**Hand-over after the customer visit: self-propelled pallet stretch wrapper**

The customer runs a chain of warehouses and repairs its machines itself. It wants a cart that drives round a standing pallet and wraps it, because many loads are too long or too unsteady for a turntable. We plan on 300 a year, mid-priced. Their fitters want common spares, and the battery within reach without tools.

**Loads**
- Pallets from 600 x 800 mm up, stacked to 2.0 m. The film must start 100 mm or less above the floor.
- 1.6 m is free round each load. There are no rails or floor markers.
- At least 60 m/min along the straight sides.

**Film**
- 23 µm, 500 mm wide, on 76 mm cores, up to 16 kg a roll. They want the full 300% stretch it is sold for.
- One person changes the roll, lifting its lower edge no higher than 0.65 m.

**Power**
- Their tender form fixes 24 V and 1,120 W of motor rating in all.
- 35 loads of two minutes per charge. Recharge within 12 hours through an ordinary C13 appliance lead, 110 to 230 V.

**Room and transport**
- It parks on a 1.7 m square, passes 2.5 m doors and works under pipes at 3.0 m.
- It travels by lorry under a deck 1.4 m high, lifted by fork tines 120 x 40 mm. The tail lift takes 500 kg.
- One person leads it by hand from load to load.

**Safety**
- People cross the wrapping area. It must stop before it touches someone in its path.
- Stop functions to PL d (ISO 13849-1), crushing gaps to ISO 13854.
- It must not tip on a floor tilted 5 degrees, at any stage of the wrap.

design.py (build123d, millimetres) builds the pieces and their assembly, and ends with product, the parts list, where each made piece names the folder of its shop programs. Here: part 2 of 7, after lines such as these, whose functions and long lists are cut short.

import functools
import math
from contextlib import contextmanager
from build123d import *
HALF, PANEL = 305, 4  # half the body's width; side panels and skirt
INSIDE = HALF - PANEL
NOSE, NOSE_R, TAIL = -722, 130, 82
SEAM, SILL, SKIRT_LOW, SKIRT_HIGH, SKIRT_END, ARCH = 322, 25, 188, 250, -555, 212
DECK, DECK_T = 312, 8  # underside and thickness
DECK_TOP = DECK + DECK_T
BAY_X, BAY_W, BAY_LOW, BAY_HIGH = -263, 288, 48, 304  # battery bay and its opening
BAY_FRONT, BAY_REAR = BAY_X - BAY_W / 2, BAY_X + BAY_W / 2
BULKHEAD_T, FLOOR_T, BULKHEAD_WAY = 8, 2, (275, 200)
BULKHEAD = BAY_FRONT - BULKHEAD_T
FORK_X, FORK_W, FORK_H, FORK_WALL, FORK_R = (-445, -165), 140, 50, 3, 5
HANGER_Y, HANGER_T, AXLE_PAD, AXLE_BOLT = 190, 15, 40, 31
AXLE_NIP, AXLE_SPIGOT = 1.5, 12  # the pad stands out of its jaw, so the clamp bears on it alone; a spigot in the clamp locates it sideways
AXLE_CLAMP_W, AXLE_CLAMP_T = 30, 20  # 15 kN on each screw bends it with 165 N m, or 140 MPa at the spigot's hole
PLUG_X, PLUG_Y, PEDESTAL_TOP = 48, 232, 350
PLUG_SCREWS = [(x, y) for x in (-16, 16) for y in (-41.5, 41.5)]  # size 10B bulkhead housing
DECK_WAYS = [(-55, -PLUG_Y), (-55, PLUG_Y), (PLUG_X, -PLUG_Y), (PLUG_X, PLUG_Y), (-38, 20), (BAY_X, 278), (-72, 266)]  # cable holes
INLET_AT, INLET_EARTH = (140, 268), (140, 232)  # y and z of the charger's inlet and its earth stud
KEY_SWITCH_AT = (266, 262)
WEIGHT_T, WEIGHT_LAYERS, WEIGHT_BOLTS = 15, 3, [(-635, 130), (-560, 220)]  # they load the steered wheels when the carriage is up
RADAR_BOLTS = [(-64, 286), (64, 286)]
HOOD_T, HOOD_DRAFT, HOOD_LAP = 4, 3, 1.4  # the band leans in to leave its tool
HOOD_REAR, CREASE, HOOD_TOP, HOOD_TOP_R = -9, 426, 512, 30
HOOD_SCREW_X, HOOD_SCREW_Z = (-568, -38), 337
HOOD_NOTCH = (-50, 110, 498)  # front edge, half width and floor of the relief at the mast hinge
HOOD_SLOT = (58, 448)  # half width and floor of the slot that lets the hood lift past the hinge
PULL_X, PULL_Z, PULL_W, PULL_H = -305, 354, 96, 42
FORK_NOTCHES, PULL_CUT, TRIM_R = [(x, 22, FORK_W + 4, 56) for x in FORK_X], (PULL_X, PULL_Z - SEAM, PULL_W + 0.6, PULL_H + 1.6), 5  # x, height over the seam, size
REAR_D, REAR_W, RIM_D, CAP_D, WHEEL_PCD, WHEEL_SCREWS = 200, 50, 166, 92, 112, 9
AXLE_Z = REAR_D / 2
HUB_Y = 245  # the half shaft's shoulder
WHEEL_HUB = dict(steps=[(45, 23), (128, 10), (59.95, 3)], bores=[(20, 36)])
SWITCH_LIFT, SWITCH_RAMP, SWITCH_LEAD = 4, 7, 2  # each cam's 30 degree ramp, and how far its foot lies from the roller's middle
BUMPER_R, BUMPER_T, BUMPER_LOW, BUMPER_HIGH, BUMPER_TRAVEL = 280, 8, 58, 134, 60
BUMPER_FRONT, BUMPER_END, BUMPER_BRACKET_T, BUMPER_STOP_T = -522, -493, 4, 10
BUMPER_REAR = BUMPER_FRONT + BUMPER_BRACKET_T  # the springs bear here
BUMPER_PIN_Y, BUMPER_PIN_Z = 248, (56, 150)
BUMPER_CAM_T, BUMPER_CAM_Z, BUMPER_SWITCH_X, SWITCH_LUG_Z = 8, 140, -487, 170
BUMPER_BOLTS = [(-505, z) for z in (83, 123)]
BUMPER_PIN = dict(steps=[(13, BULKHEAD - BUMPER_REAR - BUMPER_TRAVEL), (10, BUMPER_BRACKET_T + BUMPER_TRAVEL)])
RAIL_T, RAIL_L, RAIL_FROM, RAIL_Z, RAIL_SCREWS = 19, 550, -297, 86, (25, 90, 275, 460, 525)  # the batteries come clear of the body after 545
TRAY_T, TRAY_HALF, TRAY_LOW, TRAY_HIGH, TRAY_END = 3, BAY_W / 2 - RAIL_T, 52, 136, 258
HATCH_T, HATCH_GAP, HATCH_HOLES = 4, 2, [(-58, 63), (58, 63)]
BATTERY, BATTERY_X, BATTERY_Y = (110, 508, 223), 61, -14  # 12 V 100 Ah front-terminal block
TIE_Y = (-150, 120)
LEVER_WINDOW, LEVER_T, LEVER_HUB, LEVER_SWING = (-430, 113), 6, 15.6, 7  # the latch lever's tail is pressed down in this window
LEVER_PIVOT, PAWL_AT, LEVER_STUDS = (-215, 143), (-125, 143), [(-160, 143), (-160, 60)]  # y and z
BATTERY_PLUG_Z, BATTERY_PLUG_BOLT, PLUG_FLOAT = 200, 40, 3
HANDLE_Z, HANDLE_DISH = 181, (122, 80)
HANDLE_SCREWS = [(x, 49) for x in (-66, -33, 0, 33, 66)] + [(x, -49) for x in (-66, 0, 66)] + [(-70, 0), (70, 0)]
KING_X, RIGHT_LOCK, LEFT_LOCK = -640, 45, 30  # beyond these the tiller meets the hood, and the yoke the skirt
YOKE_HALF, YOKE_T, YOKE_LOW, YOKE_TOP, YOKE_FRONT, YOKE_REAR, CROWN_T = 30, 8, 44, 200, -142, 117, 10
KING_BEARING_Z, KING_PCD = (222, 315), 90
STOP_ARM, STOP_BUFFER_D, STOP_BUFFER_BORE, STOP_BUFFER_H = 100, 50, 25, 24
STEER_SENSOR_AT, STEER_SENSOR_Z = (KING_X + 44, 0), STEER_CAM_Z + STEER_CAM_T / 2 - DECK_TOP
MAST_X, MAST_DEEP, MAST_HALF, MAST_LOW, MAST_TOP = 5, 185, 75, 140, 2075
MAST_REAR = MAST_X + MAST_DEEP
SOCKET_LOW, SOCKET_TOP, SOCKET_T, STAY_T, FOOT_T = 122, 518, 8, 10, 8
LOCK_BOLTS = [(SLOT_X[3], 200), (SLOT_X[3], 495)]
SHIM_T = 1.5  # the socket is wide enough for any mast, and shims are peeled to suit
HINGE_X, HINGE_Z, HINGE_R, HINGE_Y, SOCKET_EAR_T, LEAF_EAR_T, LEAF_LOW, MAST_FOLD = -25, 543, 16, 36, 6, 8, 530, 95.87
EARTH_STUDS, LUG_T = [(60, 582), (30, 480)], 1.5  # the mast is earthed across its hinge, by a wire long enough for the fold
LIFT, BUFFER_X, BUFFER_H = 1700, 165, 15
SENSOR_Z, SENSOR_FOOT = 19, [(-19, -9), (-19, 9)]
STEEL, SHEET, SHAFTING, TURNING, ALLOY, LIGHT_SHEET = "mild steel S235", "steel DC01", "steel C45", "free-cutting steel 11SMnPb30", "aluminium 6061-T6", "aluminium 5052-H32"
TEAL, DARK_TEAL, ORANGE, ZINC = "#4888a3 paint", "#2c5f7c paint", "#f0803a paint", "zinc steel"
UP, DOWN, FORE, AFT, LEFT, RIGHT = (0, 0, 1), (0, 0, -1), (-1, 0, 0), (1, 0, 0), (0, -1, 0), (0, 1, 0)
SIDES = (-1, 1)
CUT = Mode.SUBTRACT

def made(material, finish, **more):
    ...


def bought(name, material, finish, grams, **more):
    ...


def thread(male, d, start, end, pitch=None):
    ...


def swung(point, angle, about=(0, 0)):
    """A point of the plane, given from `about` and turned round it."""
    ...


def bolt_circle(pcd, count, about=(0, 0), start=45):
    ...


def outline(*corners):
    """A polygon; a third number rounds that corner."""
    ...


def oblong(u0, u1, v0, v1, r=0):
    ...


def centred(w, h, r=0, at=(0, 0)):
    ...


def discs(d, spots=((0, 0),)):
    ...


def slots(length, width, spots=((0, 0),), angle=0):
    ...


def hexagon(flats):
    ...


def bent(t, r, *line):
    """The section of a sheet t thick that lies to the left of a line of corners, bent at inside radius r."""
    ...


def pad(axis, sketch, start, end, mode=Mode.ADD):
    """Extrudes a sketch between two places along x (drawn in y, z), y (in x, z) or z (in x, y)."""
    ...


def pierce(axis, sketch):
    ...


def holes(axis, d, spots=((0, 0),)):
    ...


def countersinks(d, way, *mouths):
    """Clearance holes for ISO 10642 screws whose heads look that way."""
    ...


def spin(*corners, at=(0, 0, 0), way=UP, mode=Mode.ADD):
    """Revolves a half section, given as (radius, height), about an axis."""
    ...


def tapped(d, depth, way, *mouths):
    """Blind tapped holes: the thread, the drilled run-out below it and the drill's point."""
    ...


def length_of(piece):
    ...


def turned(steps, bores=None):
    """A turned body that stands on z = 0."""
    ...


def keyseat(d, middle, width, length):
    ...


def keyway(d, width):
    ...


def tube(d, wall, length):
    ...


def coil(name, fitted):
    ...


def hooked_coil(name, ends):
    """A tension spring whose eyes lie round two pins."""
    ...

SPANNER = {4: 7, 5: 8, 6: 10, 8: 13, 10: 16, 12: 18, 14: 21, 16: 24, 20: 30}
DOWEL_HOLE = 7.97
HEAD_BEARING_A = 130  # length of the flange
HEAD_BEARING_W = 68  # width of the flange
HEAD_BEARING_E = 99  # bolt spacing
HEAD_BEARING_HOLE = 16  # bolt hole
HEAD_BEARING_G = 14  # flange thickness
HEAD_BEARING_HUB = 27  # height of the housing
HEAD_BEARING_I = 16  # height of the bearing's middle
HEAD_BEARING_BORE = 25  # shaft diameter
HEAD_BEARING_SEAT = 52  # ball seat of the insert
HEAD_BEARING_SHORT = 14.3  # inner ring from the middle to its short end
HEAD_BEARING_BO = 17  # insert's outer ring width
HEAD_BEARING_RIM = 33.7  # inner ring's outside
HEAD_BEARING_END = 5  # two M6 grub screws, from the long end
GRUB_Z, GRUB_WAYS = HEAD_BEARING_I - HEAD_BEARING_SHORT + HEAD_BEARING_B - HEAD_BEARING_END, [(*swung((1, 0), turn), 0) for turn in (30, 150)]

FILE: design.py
@bought("two-bolt flange bearing FL 205 with grub screws, shaft 25", "cast iron", "green paint", 430)
def make_head_bearing_housing():
    with BuildPart() as housing:
        with BuildSketch():
            Circle(HEAD_BEARING_W / 2)
            with Locations((-HEAD_BEARING_E / 2, 0), (HEAD_BEARING_E / 2, 0)):
                Circle((HEAD_BEARING_A - HEAD_BEARING_E) / 2)
            make_hull()
        extrude(amount=HEAD_BEARING_G)
        fillet(housing.edges().group_by(Axis.Z)[-1], 1.5)
        with Locations((0, 0, HEAD_BEARING_G)):
            Cone(HEAD_BEARING_W / 2 - 2, 0.46 * HEAD_BEARING_W, HEAD_BEARING_HUB - HEAD_BEARING_G, align=(Align.CENTER, Align.CENTER, Align.MIN))
        with Locations(Pos(0, 0, (HEAD_BEARING_G + HEAD_BEARING_HUB) / 2 + 1) * Rot(0, 0, -50) * Rot(0, 90, 0)):  # the grease nipple
            Cylinder(3.5, HEAD_BEARING_W / 2 + 4, align=(Align.CENTER, Align.CENTER, Align.MIN))
            Cylinder(2.2, HEAD_BEARING_W / 2 + 8, align=(Align.CENTER, Align.CENTER, Align.MIN))
        with Locations((0, 0, HEAD_BEARING_I)):
            Sphere(HEAD_BEARING_SEAT / 2 + 0.05, mode=Mode.SUBTRACT)  # the insert swivels in this seat
        with Locations((0, 0, HEAD_BEARING_I / 2)):
            Box(HEAD_BEARING_SEAT + 0.1, HEAD_BEARING_BO + 0.6, HEAD_BEARING_I, mode=Mode.SUBTRACT)  # the insert goes in here, turned on edge
        Cylinder(0.43 * HEAD_BEARING_W, 0.7 * HEAD_BEARING_G, mode=Mode.SUBTRACT)  # the back is hollow
        with Locations((-HEAD_BEARING_E / 2, 0), (HEAD_BEARING_E / 2, 0)):
            Cylinder(HEAD_BEARING_HOLE / 2, 3 * HEAD_BEARING_G, mode=Mode.SUBTRACT)
    return housing.part


@bought("two-bolt flange bearing FL 205 with grub screws, shaft 25", "bearing steel 100Cr6 with rubber seals", "bright steel", 105)
def make_head_bearing_outer_ring():
    with BuildPart() as ring:
        Sphere(HEAD_BEARING_SEAT / 2)
        Cylinder(HEAD_BEARING_SEAT, HEAD_BEARING_BO, mode=Mode.INTERSECT)
        Cylinder(HEAD_BEARING_RIM / 2 + 0.05, HEAD_BEARING_BO, mode=Mode.SUBTRACT)
        with Locations((0, 0, -HEAD_BEARING_BO / 2), (0, 0, HEAD_BEARING_BO / 2)):
            Cylinder(0.2 * HEAD_BEARING_RIM + 0.3 * HEAD_BEARING_SEAT, 2.4, mode=Mode.SUBTRACT)  # the seals lie a little deep
    return Pos(0, 0, HEAD_BEARING_I) * ring.part


@bought("two-bolt flange bearing FL 205 with grub screws, shaft 25", "bearing steel 100Cr6", "bright steel", 86,
        threads=[thread(False, 6, *[(r * x, r * y, GRUB_Z) for r in (HEAD_BEARING_RIM / 2, HEAD_BEARING_BORE / 2)]) for x, y, _ in GRUB_WAYS])
def make_head_bearing_inner_ring():
    with BuildPart() as ring:
        pad("z", discs(HEAD_BEARING_RIM), HEAD_BEARING_I - HEAD_BEARING_SHORT, GRUB_Z + HEAD_BEARING_END)
        chamfer(ring.edges().filter_by(GeomType.CIRCLE), 0.6)
        holes("z", HEAD_BEARING_BORE)
        for way in GRUB_WAYS:
            spin((0, 0), (3, 0), (3, 20), (0, 20), at=(0, 0, GRUB_Z), way=way, mode=CUT)
    return ring.part


LATCH_D = 12  # body's thread
LATCH_PITCH = 1.5  # thread pitch, fine
LATCH_PIN = 6  # pin diameter, hardened, -0.02 to -0.05
LATCH_TRAVEL = 6  # the pin stands out by, and draws back by
LATCH_THREAD = 20  # thread length under the hexagon
LATCH_AF = 14  # hexagon across flats
LATCH_HEX = 7  # hexagon height
LATCH_KNOB = 25  # knob diameter
LATCH_KNOBH = 24  # knob height


@bought("index plunger M12x1.5, pin 6, travel 6, no rest position", "zinc steel", "zinc steel", 16, threads=[thread(True, 12, (0, 0, -1), (0, 0, -20), 1.5)])
def make_latch_body():
    with BuildPart() as body:
        Cylinder(LATCH_D / 2, LATCH_THREAD, align=(Align.CENTER, Align.CENTER, Align.MAX))
        chamfer(body.edges().group_by(Axis.Z)[0], 0.6 * LATCH_PITCH)
        with BuildSketch():
            RegularPolygon(LATCH_AF / 2, 6, major_radius=False)
        extrude(amount=LATCH_HEX)
        Cylinder(LATCH_PIN / 2 + 0.03, 4 * LATCH_THREAD, mode=Mode.SUBTRACT)
    return body.part


@bought("index plunger M12x1.5, pin 6, travel 6, no rest position", "steel pin, blackened, with a pa6 knob", "black", 16)
def make_latch_plunger():
    low, r = LATCH_HEX + 0.3, LATCH_KNOB / 2  # the knob's underside
    with BuildPart() as plunger:
        with Locations((0, 0, -LATCH_THREAD - LATCH_TRAVEL)):
            Cylinder(LATCH_PIN / 2, LATCH_THREAD + LATCH_TRAVEL + low + 1, align=(Align.CENTER, Align.CENTER, Align.MIN))
        chamfer(plunger.edges().group_by(Axis.Z)[0], 0.08 * LATCH_PIN)
        with BuildSketch(Plane.XZ):
            with BuildLine():
                neck = Spline((0.62 * r, low), (0.94 * r, low + 0.55 * LATCH_KNOBH), tangents=((-0.1, 1), (1, 0.9)))
                rim = ThreePointArc(neck @ 1, (r, low + 0.65 * LATCH_KNOBH), (0.93 * r, low + 0.76 * LATCH_KNOBH))
                crown = Spline(rim @ 1, (0, low + LATCH_KNOBH), tangents=((-0.6, 0.5), (-1, 0)))
                Polyline(crown @ 1, (0, low), neck @ 0)
            make_face()
        revolve(axis=Axis.Z)
    return plunger.part


STAR_KNOB_D = 32  # diameter over the lobes
STAR_KNOB_H = 21  # height
STAR_KNOB_HUB = 12  # hub diameter
STAR_KNOB_HUB_H = 10  # hub's face to the lobes' underside
STAR_KNOB_THREAD = 6  # thread diameter
STAR_KNOB_PITCH = 1  # thread pitch
STAR_KNOB_INSERT = 7  # diameter of the steel moulded in
STAR_KNOB_STUD = 20  # stud length below the hub (0: threaded bush)
STAR_KNOB_BORE = 12  # thread depth of the bush (in a knob with a stud: depth of its anchor)


@bought("star knob 32, M6x20 stud, DIN 6336", "pa6, glass-filled", "black plastic", 9.0)
def make_star_knob():
    with BuildPart() as knob:
        with BuildSketch(Plane.XY.offset(STAR_KNOB_HUB_H)) as star:
            Circle(STAR_KNOB_D / 2)
            with PolarLocations(STAR_KNOB_D * 0.56, 7):
                Circle(STAR_KNOB_D * 0.15, mode=Mode.SUBTRACT)
            fillet(star.vertices(), STAR_KNOB_D * 0.06)
        extrude(amount=STAR_KNOB_H - STAR_KNOB_HUB_H)
        with Locations((0, 0, STAR_KNOB_H - STAR_KNOB_D * 0.9)):
            Sphere(STAR_KNOB_D * 0.9, mode=Mode.INTERSECT)  # domed top
        fillet(knob.faces().sort_by(Axis.Z)[-1].edges(), STAR_KNOB_D * 0.03)
        Cylinder(STAR_KNOB_HUB / 2, STAR_KNOB_HUB_H, align=(Align.CENTER, Align.CENTER, Align.MIN))
        Cylinder(STAR_KNOB_INSERT / 2, STAR_KNOB_BORE + 1, align=(Align.CENTER, Align.CENTER, Align.MIN), mode=Mode.SUBTRACT)
    return knob.part


@bought("star knob 32, M6x20 stud, DIN 6336", "zinc steel", "zinc steel", 7.3, threads=[thread(True, 6, (0, 0, 0), (0, 0, -20), 1)])
def make_star_knob_screw():
    with BuildPart() as insert:
        Cylinder(STAR_KNOB_INSERT / 2, STAR_KNOB_BORE + 1, align=(Align.CENTER, Align.CENTER, Align.MIN))
        if STAR_KNOB_STUD:
            Cylinder(STAR_KNOB_THREAD / 2, STAR_KNOB_STUD, align=(Align.CENTER, Align.CENTER, Align.MAX))
            chamfer(insert.edges().sort_by(Axis.Z)[0], STAR_KNOB_PITCH * 0.6)
        else:
            Cylinder(STAR_KNOB_THREAD / 2, STAR_KNOB_BORE, align=(Align.CENTER, Align.CENTER, Align.MIN), mode=Mode.SUBTRACT)
    return insert.part


STOP_D = 22  # threaded body in the hole
STOP_COLLAR = 29.5  # collar diameter
STOP_COLLAR_H = 11  # collar height
STOP_HEAD = 40  # mushroom head diameter
STOP_HEAD_H = 19  # head height
STOP_RISE = 39  # head's top above the panel, without a key
STOP_TRAVEL = 5  # travel to the latch
STOP_KEY_D = 0  # lock barrel in the head, 0 for twist release
STOP_PANEL = 2  # panel thickness that it is drawn for
STOP_MAX_PANEL = 5  # thickest panel
STOP_NUT = 29  # fixing ring diameter
STOP_NUT_H = 6  # fixing ring height
STOP_DEEP = 47  # depth behind the panel's front, without solder tabs
STOP_BLOCK_W = 10  # width of one contact block
STOP_BLOCK_L = 38  # length of the contact blocks
STOP_BLOCKS = 2  # contact blocks side by side
STOP_SCREW = 5.5  # head of a terminal screw, turned from behind (0: solder tabs)
STOP_TERM_W = 0  # solder tab's width (0: screw terminals)
STOP_TERM_T = 0  # solder tab's thickness
STOP_TERM_L = 0  # solder tab's length


@bought("emergency stop button 22 mm, 40 mm head, twist release, 2 NC", "pa6", "black plastic", 14, threads=[thread(True, 22, (0, 0, -13), (0, 0, 0), 1.5)])
def make_stop_button_body():
    with BuildPart() as body:
        Cylinder(STOP_COLLAR / 2, STOP_COLLAR_H, align=(Align.CENTER, Align.CENTER, Align.MIN))
        fillet(body.edges().group_by(Axis.Z)[-1], 1.2)
        Cylinder(STOP_D / 2, STOP_MAX_PANEL + STOP_NUT_H + 2, rotation=(180, 0, 0), align=(Align.CENTER, Align.CENTER, Align.MIN))
        with Locations((0, 0, STOP_COLLAR_H)):
            Cylinder(0.41 * STOP_D + 0.15, 2 * STOP_TRAVEL + 2, mode=Mode.SUBTRACT)  # the head's stem slides here
    return body.part


@bought("emergency stop button 22 mm, 40 mm head, twist release, 2 NC", "pa6", "red plastic", 14)
def make_stop_button_head():
    with BuildPart() as head:
        with Locations((0, 0, STOP_RISE - STOP_HEAD_H / 2)):
            Cylinder(STOP_HEAD / 2, STOP_HEAD_H)
        fillet(head.edges().group_by(Axis.Z)[-1], 0.5 * STOP_HEAD_H)
        fillet(head.edges().group_by(Axis.Z)[0], 1.5)
        with Locations((0, 0, STOP_COLLAR_H - 0.8)):
            Cylinder(0.41 * STOP_D, STOP_RISE - STOP_COLLAR_H - 2, align=(Align.CENTER, Align.CENTER, Align.MIN))
        if STOP_KEY_D:
            with Locations((0, 0, STOP_RISE - 1)):
                Cylinder(STOP_KEY_D / 2, 5, align=(Align.CENTER, Align.CENTER, Align.MIN))
            with Locations((0, 0, STOP_RISE + 4)):
                Box(2, 0.55 * STOP_KEY_D, 6, mode=Mode.SUBTRACT)  # keyway
        else:
            with BuildSketch(Plane.XY.offset(STOP_RISE)):  # arrows that show the way to turn
                for a in (0, 120, 240):
                    SlotArc(CenterArc((0, 0), 0.19 * STOP_HEAD, a, 60), 0.035 * STOP_HEAD)
                    with Locations(Location((0.19 * STOP_HEAD * math.cos(math.radians(a)), 0.19 * STOP_HEAD * math.sin(math.radians(a)), 0), (0, 0, a + 30))):
                        RegularPolygon(0.07 * STOP_HEAD, 3)
            extrude(amount=-0.7, mode=Mode.SUBTRACT)
    return head.part


@bought("emergency stop button 22 mm, 40 mm head, twist release, 2 NC", "pa6", "grey plastic", 4, threads=[thread(False, 22, (0, 0, -8), (0, 0, -2), 1.5)])
def make_stop_button_nut():
    with BuildPart() as nut:
        with Locations((0, 0, -STOP_PANEL - STOP_NUT_H / 2)):
            Cylinder(STOP_NUT / 2, STOP_NUT_H)
            with PolarLocations(STOP_NUT / 2, 12):
                Cylinder(0.05 * STOP_NUT, STOP_NUT_H, mode=Mode.SUBTRACT)
            Cylinder(STOP_D / 2, STOP_NUT_H, mode=Mode.SUBTRACT)
    return nut.part


@bought("emergency stop button 22 mm, 40 mm head, twist release, 2 NC", "pa6", "grey plastic", 28)
def make_stop_button_contacts():
    top = -STOP_MAX_PANEL - STOP_NUT_H - 2
    with BuildPart() as contacts:
        with Locations((0, 0, top - 3)):
            Box(STOP_COLLAR, STOP_COLLAR, 6)  # coupling on the body's end
        fillet(contacts.edges().filter_by(Axis.Z), 2)
        with Locations((0, 0, (top - 6 - STOP_DEEP) / 2)):
            with GridLocations(STOP_BLOCK_W, 0, STOP_BLOCKS, 1):
                Box(STOP_BLOCK_W - 0.3, STOP_BLOCK_L, STOP_DEEP + top - 6)
        if STOP_SCREW:
            with GridLocations(STOP_BLOCK_W, STOP_BLOCK_L, STOP_BLOCKS, 2):
                with Locations((0, 0, 8 - STOP_DEEP)):
                    Box(4.5, 12, 4.5, mode=Mode.SUBTRACT)  # the wire goes in at the block's end
            with GridLocations(STOP_BLOCK_W, STOP_BLOCK_L - 10, STOP_BLOCKS, 2):
                with Locations((0, 0, -STOP_DEEP)):
                    Cylinder(STOP_SCREW / 2 + 0.5, 6, mode=Mode.SUBTRACT)
                with Locations((0, 0, 2.2 - STOP_DEEP)):
                    Cylinder(STOP_SCREW / 2, 2.4)  # terminal screw, sunk
                with Locations((0, 0, 1 - STOP_DEEP)):
                    Box(STOP_SCREW, 1, 1.6, mode=Mode.SUBTRACT)
        else:
            with Locations((0, 0, -STOP_DEEP - STOP_TERM_L / 2)):
                with GridLocations(STOP_BLOCK_W, STOP_BLOCK_L - 1.6 * STOP_TERM_W, STOP_BLOCKS, 2):
                    Box(STOP_TERM_W, STOP_TERM_T, STOP_TERM_L)
    return contacts.part


BUTTON_BEZEL = 29.5  # bezel diameter
BUTTON_BEZEL_H = 11  # bezel height
BUTTON_THREAD = 22  # barrel thread, major diameter
BUTTON_BUTTON = 22.5  # button diameter
BUTTON_RAISE = 0  # button's top above the bezel
BUTTON_TRAVEL = 4  # button travel
BUTTON_PANEL = 2  # panel thickness for which the nut is drawn
BUTTON_BLOCKS = [-10, 0]  # x of each contact block's middle
BUTTON_BLOCK_L = 40  # contact block length, along y
BUTTON_DEPTH = 52  # depth behind the panel's front


@bought("industrial push button 22 mm, momentary, flush, 1 NO, lit 24 V", "pa66", "black plastic", 12, threads=[thread(True, 22, (0, 0, -1), (0, 0, -14), 1.5)])
def make_button_barrel():
    with BuildPart() as barrel:
        with Locations((0, 0, BUTTON_BEZEL_H / 2)):
            Cylinder(BUTTON_BEZEL / 2, BUTTON_BEZEL_H)
        chamfer(barrel.edges().sort_by(Axis.Z)[-1], 2.2)
        with Locations((0, 0, -9)):
            Cylinder(BUTTON_THREAD / 2, 18)
        with Locations((0, 0, 1)):
            Cylinder(BUTTON_BUTTON / 2 + 0.15, 20, align=(Align.CENTER, Align.CENTER, Align.MIN), mode=Mode.SUBTRACT)
        with Locations((0, BUTTON_THREAD / 2, -0.8)):
            Box(3, 2.4, 1.6)  # key for the notch in the panel
    return barrel.part


@bought("industrial push button 22 mm, momentary, flush, 1 NO, lit 24 V", "pc", "#10c090 plastic", 2.5)
def make_start_button():
    with BuildPart() as button:
        with Locations((0, 0, 1.2 + BUTTON_TRAVEL)):
            Cylinder(BUTTON_BUTTON / 2, BUTTON_BEZEL_H + BUTTON_RAISE - 1.2 - BUTTON_TRAVEL, align=(Align.CENTER, Align.CENTER, Align.MIN))
        fillet(button.edges().sort_by(Axis.Z)[-1], 0.8)
    return button.part


@bought("industrial push button 22 mm, momentary, flush, 1 NO, lit 24 V", "pa66", "grey plastic", 3, threads=[thread(False, 22, (0, 0, -2), (0, 0, -7), 1.5)])
def make_button_nut():
    with BuildPart() as nut:
        with BuildSketch(Plane.XY.offset(-BUTTON_PANEL)):
            Circle(14)
            with PolarLocations(14, 12):
                Circle(1, mode=Mode.SUBTRACT)  # grips for the ring spanner
            Circle(BUTTON_THREAD / 2 + 0.05, mode=Mode.SUBTRACT)
        extrude(amount=-5)
    return nut.part


@bought("industrial push button 22 mm, momentary, flush, 1 NO, lit 24 V", "pa66", "grey plastic", 30)
def make_button_blocks():
    with BuildPart() as blocks:
        with BuildSketch(Plane.XY.offset(-14)):
            RectangleRounded(30, BUTTON_BLOCK_L, 2)  # collar that clips on the barrel
        extrude(amount=-10)
        with Locations((0, 0, -14)):
            Cylinder(BUTTON_THREAD / 2 + 0.05, 8, mode=Mode.SUBTRACT)
        with Locations(*[(x, 0, -12 - BUTTON_DEPTH / 2) for x in BUTTON_BLOCKS]):
            Box(9.6, BUTTON_BLOCK_L - 2, BUTTON_DEPTH - 24)
        with Locations(*[(x, s * (BUTTON_BLOCK_L / 2 - 6), -BUTTON_DEPTH) for x in BUTTON_BLOCKS for s in (-1, 1)]):
            Cylinder(3.3, 8, mode=Mode.SUBTRACT)  # terminal screws
        with Locations(*[(x, s * (BUTTON_BLOCK_L / 2 - 6), -BUTTON_DEPTH + 3) for x in BUTTON_BLOCKS for s in (-1, 1)]):
            Cylinder(2.8, 2.4)
            Box(6, 0.8, 1.2, align=(Align.CENTER, Align.CENTER, Align.MAX), mode=Mode.SUBTRACT)
    return blocks.part


@bought("industrial push button 22 mm, momentary, flush, 1 NO, lit 24 V", "PC", "white plastic", 2.5)
def make_reset_button():
    return make_start_button()


INLET_W = 50  # overall width
INLET_H = 24  # overall height
INLET_CORE = 31  # width of the flange without its screw lugs
INLET_T = 3  # flange thickness
INLET_CUT_W = 27.5  # cut-out width
INLET_CUT_H = 20  # cut-out height
INLET_CUT_R = 2  # largest corner radius of the cut-out
INLET_SCREWS = [-20, 20]  # screws from the middle, along x; none if it snaps in
INLET_SCREW = 3.4  # screw hole, countersunk for M3
INLET_CLIPS = []  # sides with a snap, -1 and 1; none if it is screwed
INLET_PANEL = 5  # panel thickness (snap-in: exact, screwed: the most)
INLET_INLET_Y = 0  # middle of the inlet above the middle of the cut-out
INLET_FUSE_Y = []  # middle of the fuse drawer; none without a fuse
INLET_BEHIND = 16  # depth of the body behind the panel's outside
INLET_TAB = 4.8  # tab width, 0.8 thick
INLET_TAB_L = 8  # tab length


@bought("IEC appliance inlet C14, 10 A, screwed, 4.8 mm tabs", "pa6", "black plastic", 12)
def make_mains_inlet():
    floor = INLET_T - 16.5  # the pins stand on it
    with BuildPart() as inlet:
        with BuildSketch():
            RectangleRounded(INLET_CORE, INLET_H, 2)
            for x in INLET_SCREWS:
                with Locations((x, 0)):
                    Circle(INLET_W / 2 - abs(x))
            make_hull()
        extrude(amount=INLET_T)
        with BuildSketch():
            RectangleRounded(INLET_CUT_W - 0.4, INLET_CUT_H - 0.4, INLET_CUT_R + 0.3)
        extrude(amount=-INLET_BEHIND)
        with BuildSketch(Plane.XY.offset(INLET_T)):
            with Locations((0, INLET_INLET_Y)):
                Polygon((-12.3, -8.3), (12.3, -8.3), (12.3, 3.3), (7.3, 8.3), (-7.3, 8.3), (-12.3, 3.3), align=None)
        extrude(amount=-16.5, mode=Mode.SUBTRACT)
        with Locations((-7, INLET_INLET_Y - 2, floor - 0.5), (7, INLET_INLET_Y - 2, floor - 0.5), (0, INLET_INLET_Y + 2, floor - 0.5)):
            Box(2, 4, 15.5, align=(Align.CENTER, Align.CENTER, Align.MIN))
        with Locations((-7, INLET_INLET_Y - 2, -INLET_BEHIND), (7, INLET_INLET_Y - 2, -INLET_BEHIND), (0, INLET_INLET_Y + 2, -INLET_BEHIND)):
            Box(0.8, INLET_TAB, 2 * INLET_TAB_L)
        for x in INLET_SCREWS:
            with Locations((x, 0, INLET_T)):
                CounterSinkHole(INLET_SCREW / 2, 3.2)
        for side in INLET_CLIPS:  # snaps that spring out behind the panel
            with BuildSketch(Plane.XZ):
                Polygon((side * (INLET_CUT_W / 2 - 0.5), -INLET_PANEL - 0.1), (side * (INLET_CUT_W / 2 + 1), -INLET_PANEL - 0.1), (side * (INLET_CUT_W / 2 - 0.5), -INLET_PANEL - 7), align=None)
            extrude(amount=4, both=True)
        for y in INLET_FUSE_Y:
            with BuildSketch(Plane.XY.offset(INLET_T)):
                with Locations((0, y)):
                    Rectangle(24, 8)
                    Rectangle(23, 7, mode=Mode.SUBTRACT)
                with Locations((0, y + 3)):
                    Rectangle(7, 2)  # notch to pull the drawer out
            extrude(amount=-1.5, mode=Mode.SUBTRACT)
    return inlet.part


@bought("insulating boot for a C14 inlet", "rubber", "black rubber", 7)
def make_inlet_boot():
    w, h = INLET_CUT_W - 1.8, INLET_CUT_H - 1.5
    with BuildPart() as boot:
        pad("z", centred(w + 5, h + 5, 4.5), -PANEL, -40)
        pad("z", centred(w, h, 2), -PANEL, -38.5, CUT)
        holes("z", 11)
    return boot.part


KEY_SWITCH = "panel key switch 22 mm, 2 positions, maintained, 2 NO"


@bought(KEY_SWITCH, "zinc", "chrome", 50, threads=[thread(True, 22, (0, 0, -1), (0, 0, -14), 1.5)])
def make_key_switch():
    with BuildPart() as lock:
        spin((0, -20), (11, -20), (11, 0), (15, 0), (15, 9, 2), (9.5, 9), (9.5, 18, 1), (0, 18))
        pad("z", centred(2, 9), 6, 18, CUT)
        pad("z", centred(14, 6), -24, -20)
    return lock.part


@bought(KEY_SWITCH, "pa66", "grey plastic", 3, threads=[thread(False, 22, (0, 0, -2), (0, 0, -7), 1.5)])
def make_key_switch_nut():
    return make_button_nut()


@bought(KEY_SWITCH, "pa66", "grey plastic", 30)
def make_key_switch_blocks():
    with BuildPart() as blocks:
        add(make_button_blocks())
        pad("z", centred(14, 6), -22, -18, CUT)
    return blocks.part


SLOT_THREAD = 8  # thread diameter
SLOT_L = 22  # length along the groove
SLOT_W = 13.5  # width under the lips
SLOT_B = 6.4  # thickness under the lips
SLOT_EDGE = 4  # height of the upright sides, above the bevels
SLOT_NECK = 7.8  # width of the rib that stands in the opening
SLOT_RIB = 1.2  # height of that rib
SLOT_END = 8  # from the thread's axis to the near end
SLOT_BALL = 3.5  # diameter of the sprung ball
SLOT_OUT = 1.3  # the ball stands out, pressed in by the groove's floor


@bought("T-slot nut for profile, slot 8, M8, drop-in with ball, steel", "mild steel", ZINC, 12.6, threads=[thread(False, 8, (0, 0, 1.2), (0, 0, -6.4))])
def make_slot_nut():
    low = SLOT_W / 2 - (SLOT_B - SLOT_EDGE)  # half the width of the underside, between 45 degree bevels
    with BuildPart() as nut:
        with BuildSketch(Plane.YZ.offset(-SLOT_END)):
            with BuildLine():
                Polyline((-SLOT_W / 2, 0), (-SLOT_W / 2, -SLOT_EDGE), (-low, -SLOT_B), (low, -SLOT_B), (SLOT_W / 2, -SLOT_EDGE), (SLOT_W / 2, 0),
                         (SLOT_NECK / 2, 0), (SLOT_NECK / 2, SLOT_RIB), (-SLOT_NECK / 2, SLOT_RIB), (-SLOT_NECK / 2, 0), close=True)
            make_face()
        extrude(amount=SLOT_L)
        with Locations((SLOT_L - SLOT_END - SLOT_BALL / 2 - 0.6, 0, SLOT_BALL / 2 - SLOT_B - SLOT_OUT)):
            Sphere(SLOT_BALL / 2)  # the sprung ball, which presses on the groove's floor
        Cylinder(SLOT_THREAD / 2, 4 * SLOT_B, mode=Mode.SUBTRACT)
    return nut.part


BALL_PLUNGER_D = 12  # thread, M
BALL_PLUNGER_L = 22  # body length, without the nose
BALL_PLUNGER_NOSE = 8  # ball diameter
BALL_PLUNGER_S = 2.5  # stroke; the nose stands out as far
BALL_PLUNGER_SLOT = 2  # screwdriver slot's width; 0 with a hexagon socket
BALL_PLUNGER_HEX = 0  # hexagon socket across flats; 0 with a slot
BALL_PLUNGER_DEEP = 2.5  # depth of the slot or socket


@bought("ball plunger M12 x 22, slot, steel, 30 to 55 N", "mild steel", "blackened steel", 14.83, threads=[thread(True, 12, (0, 0, -22), (0, 0, 0), 1.75)])
def make_ball_plunger_body():
    r = BALL_PLUNGER_NOSE / 2
    lip = 0.12 * r
    mouth = math.sqrt(r * r - max(0, r - BALL_PLUNGER_S - lip) ** 2) + 0.02
    with BuildPart() as body:
        with Locations((0, 0, -BALL_PLUNGER_L / 2)):
            Cylinder(BALL_PLUNGER_D / 2, BALL_PLUNGER_L)
        chamfer(body.edges().filter_by(GeomType.CIRCLE), 0.08 * BALL_PLUNGER_D)
        with Locations((0, 0, -lip / 2)):
            Cylinder(mouth, lip, mode=Mode.SUBTRACT)  # rolled in, keeps the ball
        with Locations((0, 0, -lip - 0.3 * BALL_PLUNGER_L)):
            Cylinder(r + 0.05, 0.6 * BALL_PLUNGER_L, mode=Mode.SUBTRACT)  # room for the spring
        if BALL_PLUNGER_SLOT:
            with Locations((0, 0, BALL_PLUNGER_DEEP / 2 - BALL_PLUNGER_L)):
                Box(2 * BALL_PLUNGER_D, BALL_PLUNGER_SLOT, BALL_PLUNGER_DEEP, mode=Mode.SUBTRACT)
        else:
            with BuildSketch(Plane.XY.offset(-BALL_PLUNGER_L)):
                RegularPolygon(BALL_PLUNGER_HEX / 2, 6, major_radius=False)
            extrude(amount=BALL_PLUNGER_DEEP, mode=Mode.SUBTRACT)
    return body.part


@bought("ball plunger M12 x 22, slot, steel, 30 to 55 N", "hardened steel", "hardened steel", 2.093)
def make_ball_plunger_ball():
    with BuildPart() as ball:
        with Locations((0, 0, BALL_PLUNGER_S - BALL_PLUNGER_NOSE / 2)):
            Sphere(BALL_PLUNGER_NOSE / 2)
    return ball.part


# ---------------------------------------------------------------- Chassis

KING_AT = (KING_X, 0)
POST_SPOTS = [swung((STOP_ARM, side * (YOKE_HALF + STOP_BUFFER_D / 2)), side * lock, KING_AT) for side, lock in zip(SIDES, (RIGHT_LOCK, LEFT_LOCK))]
RAIL_HOLES = [(RAIL_FROM + s, RAIL_Z) for s in RAIL_SCREWS]
BUMPER_PINS = [(side * BUMPER_PIN_Y, z) for side in SIDES for z in BUMPER_PIN_Z]
SOCKET_IN = MAST_HALF + SHIM_T + 0.05
SOCKET_OUT = SOCKET_IN + SOCKET_T
TONGUE_WAY = (DECK_WAYS[4][0], INLET_AT[1])
STAY_X = MAST_X - STAY_T


@made(STEEL, TEAL)
def make_deck():
    half = [(STAY_X, SOCKET_OUT), (TAIL, SOCKET_OUT), (TAIL, INSIDE), (NOSE + PANEL, INSIDE, NOSE_R - PANEL)]
    with BuildPart() as deck:
        pad("z", outline(*half, *[(c[0], -c[1], *c[2:]) for c in half[::-1]]), 0, DECK_T)
        holes("z", 70.4, [KING_AT])
        holes("z", 9, bolt_circle(KING_PCD, 4, KING_AT))
        holes("z", 8, [(x, side * y) for x, y in WEIGHT_BOLTS for side in SIDES])
        pierce("z", centred(70, 480, 20, (FORK_X[1] - 10, 0)))  # the rear fork tube closes this
        holes("z", 30, DECK_WAYS)
        holes("z", 4, [swung(foot, 180, STEER_SENSOR_AT) for foot in SENSOR_FOOT])
        pierce("z", centred(110, 420, 20, (sum(FORK_X) / 2, 0)))  # cooling air rises here
        pierce("z", centred(10, 160, 0, (NOSE + PANEL, 0)))  # the radar's bracket passes here
    return deck.part


@made(STEEL, "black paint")
def make_nose_weight():
    with BuildPart() as plate:
        pad("z", outline((NOSE + 16, 84, 10), (-522, 84, 10), (-522, 270, 10), (NOSE + 16, 270, 100)), -WEIGHT_T / 2, WEIGHT_T / 2)
        holes("z", 9, WEIGHT_BOLTS)
    return plate.part


def bulkhead():
    pad("x", oblong(-INSIDE, INSIDE, SILL, DECK), 0, BULKHEAD_T)
    holes("x", 5, RAIL_HOLES)


@made(STEEL, TEAL, threads=[thread(False, 6, (0, *LEVER_STUDS[1]), (BULKHEAD_T, *LEVER_STUDS[1]))])
def make_front_bulkhead():
    with BuildPart() as wall:
        bulkhead()
        countersinks(8, AFT, *[(BULKHEAD_T, y, z) for y, z in BUMPER_PINS])
        holes("x", 8, [LEVER_PIVOT])
        holes("x", 6, LEVER_STUDS[1:])
        pierce("x", centred(11, 19, 2, (PAWL_AT[0], PAWL_AT[1] + 5.5)))  # its ends stop the pawl
        holes("x", 30, [BULKHEAD_WAY])
    return wall.part


@made(STEEL, TEAL)
def make_rear_bulkhead():
    with BuildPart() as plate:
        bulkhead()
        for y, w, top in ((-248, 70, 285), (0, 330, 215), (248, 70, 285)):
            pierce("x", oblong(y - w / 2, y + w / 2, 120, top, 20))  # the batteries breathe through these
    return plate.part


@made(STEEL, TEAL)
def make_floor():
    with BuildPart() as plate:
        pad("z", centred(BAY_W, 2 * INSIDE), 0, FLOOR_T)
        holes("z", 20, [(0, -200), (0, 200)])  # drains
    return plate.part


def side_panel():
    rear = BAY_REAR + BULKHEAD_T + 3
    pad("y", outline((SKIRT_END, SEAM), (SKIRT_END, 58, 3), (-432, SILL, 10), (rear, SILL, 3), (rear, ARCH, 105), (TAIL, ARCH, 3), (TAIL, SEAM)), 0, PANEL)


@made(STEEL, TEAL)
def make_left_side():
    with BuildPart() as panel:
        side_panel()
        pierce("y", oblong(BAY_FRONT, BAY_REAR, BAY_LOW, BAY_HIGH, 10))
        pierce("y", centred(14, 22, 3, LEVER_WINDOW))
    return panel.part


@made(STEEL, TEAL)
def make_right_side():
    with BuildPart() as panel:
        side_panel()
        holes("y", 14, [(BAY_X + side * BATTERY_PLUG_BOLT, BATTERY_PLUG_Z) for side in SIDES])
    return panel.part


@made(STEEL, TEAL)
def make_skirt():
    with BuildPart() as skirt:
        pad("z", bent(PANEL, NOSE_R - PANEL, (SKIRT_END, HALF), (NOSE, HALF), (NOSE, -HALF), (SKIRT_END, -HALF)), SKIRT_LOW, SEAM)
        pierce("x", outline((-172, SKIRT_LOW), (-35, SKIRT_HIGH, 60), (HALF + 5, SKIRT_HIGH), (HALF + 5, SKIRT_LOW)))  # room for the yoke and feeler arm
        holes("x", 9, RADAR_BOLTS)
    return skirt.part


def tail_plate():
    pad("x", oblong(SOCKET_OUT, INSIDE, ARCH, DECK), 0, PANEL)


@made(STEEL, TEAL)
def make_tail_plate():
    with BuildPart() as plate:
        tail_plate()
    return plate.part


@made(STEEL, TEAL)
def make_inlet_plate():
    with BuildPart() as plate:
        tail_plate()
        pierce("x", centred(INLET_CUT_W + 0.2, INLET_CUT_H + 0.2, INLET_CUT_R, INLET_AT))  # IEC 60320 C14
        holes("x", 3, [(INLET_AT[0] + y, INLET_AT[1]) for y in INLET_SCREWS])
        holes("x", 4, [INLET_EARTH])
        holes("x", 22.3, [KEY_SWITCH_AT])
    return plate.part


@made(STEEL, DARK_TEAL)
def make_fork_tube():
    with BuildPart() as pocket:
        pad("y", centred(FORK_W, FORK_H, FORK_R), -INSIDE, INSIDE)
        pierce("y", centred(FORK_W - 2 * FORK_WALL, FORK_H - 2 * FORK_WALL, FORK_R - FORK_WALL))
    return pocket.part


@made(STEEL, TEAL)
def make_axle_hanger():
    jaw, foot, low = AXLE_PAD / 2 + 0.2, AXLE_BOLT + 11, AXLE_Z - AXLE_PAD / 2 + AXLE_NIP
    front, seat = BAY_REAR + BULKHEAD_T, AXLE_Z + AXLE_PAD / 2
    with BuildPart() as hanger:
        pad("y", outline((front, DECK), (foot, DECK), (foot, low), (jaw, low), (jaw, seat), (-jaw, seat), (-jaw, low), (-foot, low),
                         (-foot, 130, 30), (front, 220)), -HANGER_T / 2, HANGER_T / 2)
        pierce("y", outline((12, 282, 12), (front + 30, 282, 12), (front + 30, 230, 12), (-25, 155, 12), (12, 155, 12)))
        tapped(8, 22, UP, *[(side * AXLE_BOLT, 0, low) for side in SIDES])
    return hanger.part


@made(STEEL, ZINC)
def make_axle_clamp():
    with BuildPart() as clamp:
        pad("z", centred(2 * AXLE_BOLT + 28, AXLE_CLAMP_W), -AXLE_CLAMP_T, 0)
        holes("z", 9, [(side * AXLE_BOLT, 0) for side in SIDES])
        holes("z", AXLE_SPIGOT + 0.5)
    return clamp.part


@made(STEEL, TEAL)
def make_socket_cheek():
    wall = BAY_REAR + BULKHEAD_T
    tongue = [(STAY_X, DECK), (wall, DECK), (wall, 236), (STAY_X, 236, 5)]  # it takes the mast's moment to the rear bulkhead
    with BuildPart() as cheek:
        pad("y", outline((STAY_X, SOCKET_LOW), (MAST_REAR, SOCKET_LOW, 10), (MAST_REAR, SOCKET_TOP, 5), (STAY_X, SOCKET_TOP), *tongue), -SOCKET_T / 2, SOCKET_T / 2)
        holes("y", 30, [TONGUE_WAY])
        holes("y", 9, LOCK_BOLTS)
        holes("y", 4, EARTH_STUDS[1:])
    return cheek.part


@made(STEEL, TEAL)
def make_socket_front():
    with BuildPart() as plate:
        pad("x", oblong(-SOCKET_IN, SOCKET_IN, SOCKET_LOW, SOCKET_TOP), 0, STAY_T)
        for z in (220, 410):
            pierce("x", centred(110, 140, 20, (0, z)))
    return plate.part


@made(STEEL, TEAL)
def make_mast_seat():
    with BuildPart() as bar:
        pad("z", centred(30, 2 * SOCKET_IN), 0, MAST_LOW - FOOT_T - SOCKET_LOW)
    return bar.part


@made(STEEL, TEAL)
def make_socket_ear():
    front, rear, top = HINGE_X - HINGE_R, HINGE_X + HINGE_R, HINGE_Z + HINGE_R
    with BuildPart() as ear:
        pad("y", outline((STAY_X, SOCKET_TOP - 26), (STAY_X, SOCKET_TOP), (rear, SOCKET_TOP + 8), (rear, top, 15), (front, top, 15), (front, HINGE_Z - 8, HINGE_R)),
            -SOCKET_EAR_T / 2, SOCKET_EAR_T / 2)
        holes("y", 8, [(HINGE_X, HINGE_Z)])
    return ear.part

@bought("self-adhesive laminated shim 24 x 10 x 1.5, peelable", "stainless steel", "stainless steel", 4)
def make_socket_shim():
    with BuildPart() as shim:
        tube(24, 7, SHIM_T)
    return shim.part


REST_TOP = HOOD_TOP - HOOD_T - BUFFER_H


@made(STEEL, TEAL)
def make_mast_rest():
    with BuildPart() as rest:
        pad("z", discs(16), 0, REST_TOP - DECK_TOP)
        tapped(6, 11, DOWN, (0, 0, REST_TOP - DECK_TOP))
    return rest.part


@made(STEEL, DARK_TEAL)
def make_plug_pedestal():
    high, half = PEDESTAL_TOP - DECK_TOP, 62
    with BuildPart() as pedestal:
        pad("x", bent(4, 4, (half, 0), (half, high), (-half, high), (-half, 0)), -50, TAIL - PLUG_X)
        pierce("z", centred(35, 60, 4))
        holes("z", 4, PLUG_SCREWS)
    return pedestal.part


# ---------------------------------------------------------------- Hood

LEAN = math.tan(math.radians(HOOD_DRAFT))


def hood_side(z):
    """Half the hood's width at a height on its band."""
    return HALF + HOOD_LAP - (z - SEAM) * LEAN


def hood_form(inset, low):
    """The hood's skin, `inset` under its outside and drawn down to `low`: an upright band, a wide chamfer and a flat top."""
    corner = (NOSE + NOSE_R, HALF - NOSE_R)
    slope = (hood_side(CREASE) - corner[1] - HOOD_TOP_R) / (HOOD_TOP - CREASE)
    band, bevel = inset * math.hypot(1, LEAN), inset * math.hypot(1, slope)
    crease = CREASE - (bevel - band) / (slope - LEAN)
    rows = [(low, hood_side(low) - corner[1] - band), (crease, hood_side(crease) - corner[1] - band), (HOOD_TOP - inset, HOOD_TOP_R + inset * slope - bevel)]
    half = [(rows[0][1], low), (rows[1][1], crease, 10 - inset), (rows[2][1], rows[2][0], 10 - inset)]
    top = rows[2][0]
    across = [(corner[1] + c[0], *c[1:]) for c in half]
    rear = [(HOOD_REAR - band - (z - SEAM) * LEAN, z) for z in (low - 1, top + 1)]
    with BuildPart() as form:
        pad("x", outline(*across, *[(-c[0], *c[1:]) for c in across[::-1]]), corner[0], 10)
        pad("y", outline(*[(corner[0] - c[0], *c[1:]) for c in half], (corner[0], top), (corner[0], low)), -corner[1], corner[1])
        for side, start in ((1, 90), (-1, 180)):
            centre = (corner[0], side * corner[1], 0)
            revolve(Pos(centre) * Rot(0, 0, start) * (Plane.XZ * outline(*half, (0, top), (0, low))), Axis(centre, UP), 90)
        pierce("y", outline(*rear, (20, top + 1), (20, low - 1)))
        fillet([e for e in form.faces().sort_by(Axis.X)[-1].edges() if e.center().Z > low + 1], 10 - inset)
    return form.part


def trimming_plane(side):
    """A side is trimmed while the hood lies on its other band."""
    return Plane((0, side * hood_side(SEAM), SEAM), x_dir=(-side, 0, 0), z_dir=(0, side, -LEAN))


@made("ABS", TEAL)
def make_hood():
    with BuildPart() as hood:
        add(hood_form(0, SEAM + 0.5))
        add(hood_form(HOOD_T, SEAM - 5), mode=CUT)
        for side in SIDES:
            for x, z, w, h in FORK_NOTCHES + [PULL_CUT] * (side < 0):
                extrude(trimming_plane(side) * centred(w, h, TRIM_R, (-side * x, z)), 20, both=True, mode=CUT)
        pad("z", oblong(HOOD_NOTCH[0], 20, -HOOD_NOTCH[1], HOOD_NOTCH[1], TRIM_R), HOOD_NOTCH[2], HOOD_TOP + 1, CUT)
        pad("z", oblong(HOOD_NOTCH[0], 20, -HOOD_SLOT[0], HOOD_SLOT[0]), HOOD_SLOT[1], HOOD_NOTCH[2], CUT)
        holes("y", 8, [(x, HOOD_SCREW_Z) for x in HOOD_SCREW_X])
    return hood.part


def on_hood(x, z, side):
    """A place on the hood's band: z points out of it, y up along it."""
    return Plane((x, side * hood_side(z), z), x_dir=(-side, 0, 0), z_dir=(0, side, LEAN)).location


@made(STEEL, TEAL)
def make_hood_lug():
    high = HOOD_SCREW_Z - DECK_TOP
    face = high * LEAN - HOOD_T * math.hypot(1, LEAN)
    with BuildPart() as lug:
        pad("x", bent(3, 3, (face - 26, -high), (face, -high), (face - 28 * LEAN, 28 - high)), -12, 12)
        spin((0, 0), (4.1, 0), (4.1, 10), (0, 10), way=(0, -1, -LEAN), mode=CUT)
    return lug.part


@bought("snap-in recessed pull 106 x 52", "ABS", "#22384a plastic", 30)
def make_hood_pull():
    with BuildPart() as pull:
        pad("z", centred(PULL_W + 10, PULL_H + 10, 5), 0, 2)
        pad("z", centred(PULL_W, PULL_H, 5), -26, 0)
        for side in SIDES:
            pad("y", outline((side * PULL_W / 2, -HOOD_T - 0.1), (side * (PULL_W / 2 + 0.9), -HOOD_T - 0.1), (side * PULL_W / 2, -12)), -8, 8)  # barbs
        pad("z", centred(PULL_W - 3, PULL_H - 3, 4), -24.5, 2, CUT)
        pad("z", oblong(-PULL_W / 2, PULL_W / 2, PULL_H / 2 - 9, PULL_H / 2), 0, 2)  # finger lip
    return pull.part


# ---------------------------------------------------------------- Traction

TRANSAXLE = "differential transaxle, brushless motor 24 V 500 W with Hall sensors and 4 N m brake, gearbox 25:1, axle load 400 kg"
TRACTION_MOTOR_AT = (-56, 75)


@bought(TRANSAXLE, "aluminium", "aluminium", 11800)
def make_transaxle():
    with BuildPart() as case:
        pad("y", discs(38), 10 - HUB_Y, HUB_Y - 10)
        pad("y", discs(124), 95, 165)  # differential
        pad("y", discs(104, [TRACTION_MOTOR_AT]), 95, 165)  # first stage
        pad("y", discs(97, [TRACTION_MOTOR_AT]), -75, 95)  # motor
        pad("y", discs(84, [TRACTION_MOTOR_AT]), -115, -75)  # brake
        pad("y", slots(70, 8, [(TRACTION_MOTOR_AT[0] + 60, TRACTION_MOTOR_AT[1])]), -112, -108)  # its release lever
        for side in SIDES:
            pad("y", centred(AXLE_PAD, AXLE_PAD, 2), side * (HANGER_Y - 14), side * (HANGER_Y + 14))
            pad("z", discs(AXLE_SPIGOT, [(0, side * HANGER_Y)]), -AXLE_PAD / 2, -AXLE_PAD / 2 - 6)
            pad("y", discs(25.1), side * (HUB_Y - 71), side * HUB_Y, CUT)
            pad("y", discs(31), side * (HUB_Y - 40.1), side * (HUB_Y - 29.9), CUT)
    return case.part


HALF_SHAFT_KEY = (20, 18, 6, 28)


@bought(TRANSAXLE, "steel", "steel", 405, threads=[thread(True, 16, (0, 0, 35), (0, 0, 58))])
def make_half_shaft():
    with BuildPart() as shaft:
        spin((0, -70), (12.5, -70), (12.5, -40), (15, -40), (15, -30), (12.5, -30), (12.5, 0), (9.99, 0), (9.99, 35), (8, 35), (8, 58), (0, 58))
        keyseat(*HALF_SHAFT_KEY)
    return shaft.part


@made(ALLOY, "aluminium")
def make_wheel_hub():
    with BuildPart() as hub:
        turned(**WHEEL_HUB)
        keyway(20, 6)
        holes("z", 6, bolt_circle(WHEEL_PCD, WHEEL_SCREWS, start=0))
    return hub.part


DRIVE_WHEEL = "drive wheel 200 x 50, polyurethane on aluminium, flange fitting, 300 kg"
WHEEL_FACE = HALF - HUB_Y


@bought(DRIVE_WHEEL, "aluminium", "aluminium", 1350)
def make_rear_rim():
    with BuildPart() as rim:
        spin((30, 33), (70, 33), (72, WHEEL_FACE - REAR_W), (RIM_D / 2, WHEEL_FACE - REAR_W), (RIM_D / 2, WHEEL_FACE), (CAP_D / 2, WHEEL_FACE),
             (CAP_D / 2, 49), (CAP_D / 2 + 1, 49), (CAP_D / 2 + 1, 39), (30, 39))
        holes("z", 6.6, bolt_circle(WHEEL_PCD, WHEEL_SCREWS, start=0))
        pad("z", discs(11, bolt_circle(WHEEL_PCD, WHEEL_SCREWS, start=0)), 48, WHEEL_FACE, CUT)
    return rim.part


@bought(DRIVE_WHEEL, "polyurethane", "#3c5c74 plastic", 560)
def make_rear_tyre():
    with BuildPart() as tyre:
        spin((RIM_D / 2, WHEEL_FACE - REAR_W), (REAR_D / 2, WHEEL_FACE - REAR_W, 9), (REAR_D / 2, WHEEL_FACE, 9), (RIM_D / 2, WHEEL_FACE))
    return tyre.part


@bought("snap-in hub cap 92", "PP", "black plastic", 25)
def make_hub_cap():
    r = CAP_D / 2 - 0.1
    with BuildPart() as cap:
        spin((0, 2), (r, 2, 1.5), (r, -10.1), (r + 0.6, -10.1), (r - 0.4, -20), (r - 1.5, -20), (r - 1.5, 0), (0, 0))
    return cap.part


# ---------------------------------------------------------------- Bumper


@made("PP", "#263c50 plastic")
def make_bumper_hoop():
    reach = BUMPER_END - NOSE
    with BuildPart() as hoop:
        for radius, mode in ((BUMPER_R, Mode.ADD), (BUMPER_R - BUMPER_T, CUT)):
            with BuildSketch():
                with BuildLine():
                    ThreePointArc((0, radius), (-radius, 0), (0, -radius))
                    Polyline((0, -radius), (reach, -radius), (reach, radius), (0, radius))
                make_face()
            extrude(amount=BUMPER_HIGH - BUMPER_LOW, mode=mode)
        holes("y", 6.6, [(x - NOSE, z - BUMPER_LOW) for x, z in BUMPER_BOLTS])
    return hoop.part


BUMPER_MID = sum(BUMPER_PIN_Z) / 2


@made(STEEL, "black paint")
def make_bumper_bracket():
    web = BUMPER_R - BUMPER_T - BUMPER_PIN_Y
    with BuildPart() as bracket:
        pad("z", bent(BUMPER_BRACKET_T, 4, (BUMPER_END - BUMPER_FRONT, web), (0, web), (0, -14)), -59, 59)
        holes("x", 11, [(0, z - BUMPER_MID) for z in BUMPER_PIN_Z])  # it can rock by 12 degrees on its pins
        holes("y", 6.6, [(x - BUMPER_FRONT, z - BUMPER_MID) for x, z in BUMPER_BOLTS])
    return bracket.part


@made(STEEL, "black paint")
def make_bumper_stop():
    with BuildPart() as stop:
        pad("x", centred(26, 118, 4, (0, BUMPER_MID)), -BUMPER_STOP_T, 0)
        holes("x", 6.6, [(0, z) for z in BUMPER_PIN_Z])
    return stop.part


@made(STEEL, "blackened steel")
def make_bumper_cam():  # it also clamps the hoop's end
    x, low, high, foot = BUMPER_BOLTS[0][0], BUMPER_CAM_Z - 11, BUMPER_CAM_Z + SWITCH_LIFT, BUMPER_SWITCH_X - SWITCH_LEAD
    nose, tail, heel = BUMPER_SWITCH_X - BUMPER_TRAVEL - 6, BUMPER_SWITCH_X + 6, BUMPER_BOLTS[0][1] - 12
    with BuildPart() as cam:
        pad("y", outline((tail, low), (tail, BUMPER_CAM_Z, 2), (foot, BUMPER_CAM_Z), (foot - SWITCH_RAMP, high, 3), (nose, high, 2), (nose, low, 2),
                         (x - 12, low, 4), (x - 12, heel, 4), (x + 12, heel, 4), (x + 12, low, 4)), -BUMPER_CAM_T / 2, BUMPER_CAM_T / 2)
        holes("y", 6.6, BUMPER_BOLTS)
    return cam.part


@made(STEEL, TEAL, threads=[thread(False, 12, (0, 0, 0), (0, 0, 6), 1)])
def make_switch_lug():
    with BuildPart() as lug:
        pad("z", outline((-15, -15, 10), (BULKHEAD - BUMPER_SWITCH_X, -15), (BULKHEAD - BUMPER_SWITCH_X, 15), (-15, 15, 10)), 0, 6)
        holes("z", 12)
    return lug.part


@made(SHAFTING, ZINC)
def make_bumper_pin():
    with BuildPart() as pin:
        turned(**BUMPER_PIN)
        tapped(8, 20, UP, (0, 0, 0))
        tapped(6, 12, DOWN, (0, 0, length_of(BUMPER_PIN)))
    return pin.part


@made("spring steel", "steel")
def make_bumper_spring():
    return coil("Bumper spring", BULKHEAD - BUMPER_REAR)


# ---------------------------------------------------------------- Battery drawer, with x from the bay's middle

HATCH_IN = HATCH_T - HALF
TRAY_FLOOR = TRAY_LOW + TRAY_T


@made(STEEL, TEAL)
def make_battery_tray():
    with BuildPart() as tray:
        pad("y", bent(TRAY_T, TRAY_T, (-TRAY_HALF, TRAY_HIGH), (-TRAY_HALF, TRAY_LOW), (TRAY_HALF, TRAY_LOW), (TRAY_HALF, TRAY_HIGH)), HATCH_IN, TRAY_END - TRAY_T)
        holes("x", 5, RAIL_HOLES)
        holes("z", 8.2, [(0, y) for y in TIE_Y])
    return tray.part


RAIL_LUG, RAIL_RELEASE = 3, 30
DRAWER_SLIDE = "heavy-duty ball-bearing drawer slide 76 x 550, full extension, with end stops and release lever, 220 kg a pair"


def slide_rail(*half):
    """One of a slide's three rails, from half its section; the balls are drawn as a rib of the rail that they carry"""
    pad("y", outline(*[(x, RAIL_Z + z) for x, z in half], *[(x, RAIL_Z - z) for x, z in half[::-1]]), RAIL_FROM, RAIL_FROM + RAIL_L)


def rail_lug(x0, x1, start):
    """An end stop between two rails, from a place along them."""
    pad("y", oblong(x0, x1, RAIL_Z + 8, RAIL_Z + 17), RAIL_FROM + start, RAIL_FROM + start + RAIL_LUG)


@bought(DRAWER_SLIDE, "steel", ZINC, 1150)
def make_cabinet_rail():
    with BuildPart() as rail:
        slide_rail((0, 38), (13, 38), (13, 31), (10.5, 31), (10.5, 35.5), (5.5, 35.5), (5.5, 31), (2.5, 31))
        rail_lug(0, 5.3, 0)
        rail_lug(0, 8, RAIL_L)
        holes("x", 5.5, RAIL_HOLES)
    return rail.part


@bought(DRAWER_SLIDE, "steel", ZINC, 1050)
def make_middle_rail():
    with BuildPart() as rail:
        slide_rail((5.6, 35.4), (10.4, 35.4), (10.4, 28.5), (17, 28.5), (17, 22), (15.5, 22), (15.5, 26), (11.5, 26), (11.5, 22), (8, 22))
        rail_lug(2.8, 8, RAIL_L / 2 + RAIL_LUG)
        holes("x", 11, RAIL_HOLES)  # the cabinet rail's screws go in through these
    return rail.part


@bought(DRAWER_SLIDE, "steel", ZINC, 650)
def make_drawer_rail():
    with BuildPart() as rail:
        slide_rail((RAIL_T, 21), (15.4, 21), (15.4, 25.9), (11.6, 25.9), (11.6, 18.5), (RAIL_T - 2.5, 18.5))
        rail_lug(5.6, RAIL_T, -RAIL_LUG)
        rail_lug(9.5, RAIL_T, RAIL_L / 2 + RAIL_RELEASE)
        holes("x", 5.5, RAIL_HOLES)
    return rail.part


@bought(DRAWER_SLIDE, "spring steel", ZINC, 1.7, flexible=True)
def make_rail_release():  # a leaf in the middle rail: the drawer rail's lug rides over it going in, and stops against its end coming out
    back = [(8, RAIL_FROM), (8, RAIL_FROM + 8), (11, RAIL_FROM + RAIL_RELEASE)]
    with BuildPart() as leaf:
        pad("z", outline(*back, *[(x + 0.8, y) for x, y in back[::-1]]), RAIL_Z + 8, RAIL_Z + 17)
    return leaf.part


@made(STEEL, TEAL)
def make_drawer_catch():  # its ramp lifts the pawl as the drawer goes in
    y, z = PAWL_AT[0] + 7, PAWL_AT[1] + 3
    with BuildPart() as catch:
        pad("x", outline((y, z - 20), (y + 36, z - 20), (y + 36, z - 14), (y + 6, z, 2), (y, z)), -12, 0)
    return catch.part


@made(STEEL, "black paint", threads=[thread(False, 6, (0, *LEVER_STUDS[0]), (LEVER_T, *LEVER_STUDS[0]))])
def make_latch_lever():
    tip, tail, (pivot, z), end = -HALF - 10, LEVER_WINDOW[1] + 9.5, LEVER_PIVOT, PAWL_AT[0] + 14
    with BuildPart() as lever:
        pad("x", outline((tip, tail, 2), (tip, tail - 8, 2), (pivot - 7, tail - 8, 10), (pivot + 12, z - 14, 10), (end, z - 14, 6), (end, z + 15, 6), (pivot - 15, z + 15, 10),
                         (pivot - 21, tail, 6)), 0, LEVER_T)
        holes("x", 18.2, [LEVER_PIVOT])
        holes("x", DOWEL_HOLE, [PAWL_AT])
        holes("x", 6, LEVER_STUDS[:1])
    return lever.part


@made(STEEL, "black paint")
def make_lever_hub():
    with BuildPart() as hub:
        tube(18, 3.9, LEVER_HUB)
    return hub.part


@made("spring steel", "steel")
def make_latch_spring():
    return hooked_coil("Latch spring", LEVER_STUDS)


@made(STEEL, TEAL)
def make_battery_hatch():
    with BuildPart() as hatch:
        pad("y", oblong(HATCH_GAP - BAY_W / 2, BAY_W / 2 - HATCH_GAP, BAY_LOW + HATCH_GAP, BAY_HIGH - HATCH_GAP, 8), 0, HATCH_T)
        pierce("y", centred(HANDLE_DISH[0] + 1, HANDLE_DISH[1] + 1, 8, (0, HANDLE_Z)))
        holes("y", 4, [(x, HANDLE_Z + z) for x, z in HANDLE_SCREWS])
        holes("y", 9, HATCH_HOLES)
    return hatch.part


@made(STEEL, TEAL)
def make_tray_end():
    with BuildPart() as plate:
        pad("y", oblong(-TRAY_HALF, TRAY_HALF, TRAY_LOW, BATTERY_PLUG_Z + 30, 6), 0, TRAY_T)
        holes("y", 6.6, [(side * BATTERY_PLUG_BOLT, BATTERY_PLUG_Z) for side in SIDES])
    return plate.part


@made(STEEL, ZINC)
def make_battery_clamp():
    with BuildPart() as bar:
        pad("z", centred(200, 30, 4), 0, 5)
        holes("z", 6.6)
    return bar.part


POLES, POLE_TOP, CUBE_FUSE_H = [(side * 28, BATTERY[1] / 2 - 22) for side in SIDES], BATTERY[2] - 12, 13


@bought("sealed lead-acid battery 12 V 100 Ah, front terminals, 508 x 110 x 223", "ABS", "dark grey plastic", 33000,
        threads=[thread(False, 8, (*pole, POLE_TOP), (*pole, POLE_TOP - 14)) for pole in POLES])
def make_battery():
    w, length, h = BATTERY
    with BuildPart() as block:
        pad("z", centred(w, length, 5), 0, h)
        pad("z", oblong(-w, w, length / 2 - 45, length), h - 22, h, CUT)
        pad("z", discs(18, POLES), h - 22, POLE_TOP)
        pad("z", discs(8, POLES), POLE_TOP - 14, POLE_TOP, CUT)
    return block.part


@bought("battery terminal fuse 125 A, cube, with insulating bush for M8", "ceramic", "red plastic", 20)
def make_battery_fuse():
    with BuildPart() as cube:
        pad("z", centred(22, 20, 2), 0, CUBE_FUSE_H)
        holes("z", 8.4)
    return cube.part


@bought("insulating shoulder washer M8, 18 x 2, spigot 10", "phenolic laminate", "brown plastic", 0.7)
def make_fuse_insulator():  # it keeps the pole's bolt off the lug, so that all current passes the fuse
    with BuildPart() as washer:
        spin((4.1, -3.5), (5, -3.5), (5, 0), (9, 0), (9, 2), (4.1, 2))
    return washer.part


@bought("push-on insulating boot for an M8 battery terminal", "rubber", "black rubber", 8)
def make_terminal_boot():
    with BuildPart() as boot:
        pad("z", oblong(-12, 30, -12, 12, 6), 0, 9)
        pad("z", hexagon(SPANNER[8] - 0.3), 0, 5.3, CUT)
        pad("z", oblong(11, 30, -6, 6), 0, 7, CUT)
    return boot.part


def drawer_connector(depth):
    pad("z", centred(2 * BATTERY_PLUG_BOLT + 20, 40, 4), 0, depth)
    pad("z", discs(6, [(side * BATTERY_PLUG_BOLT, 0) for side in SIDES]), 0, 12, CUT)
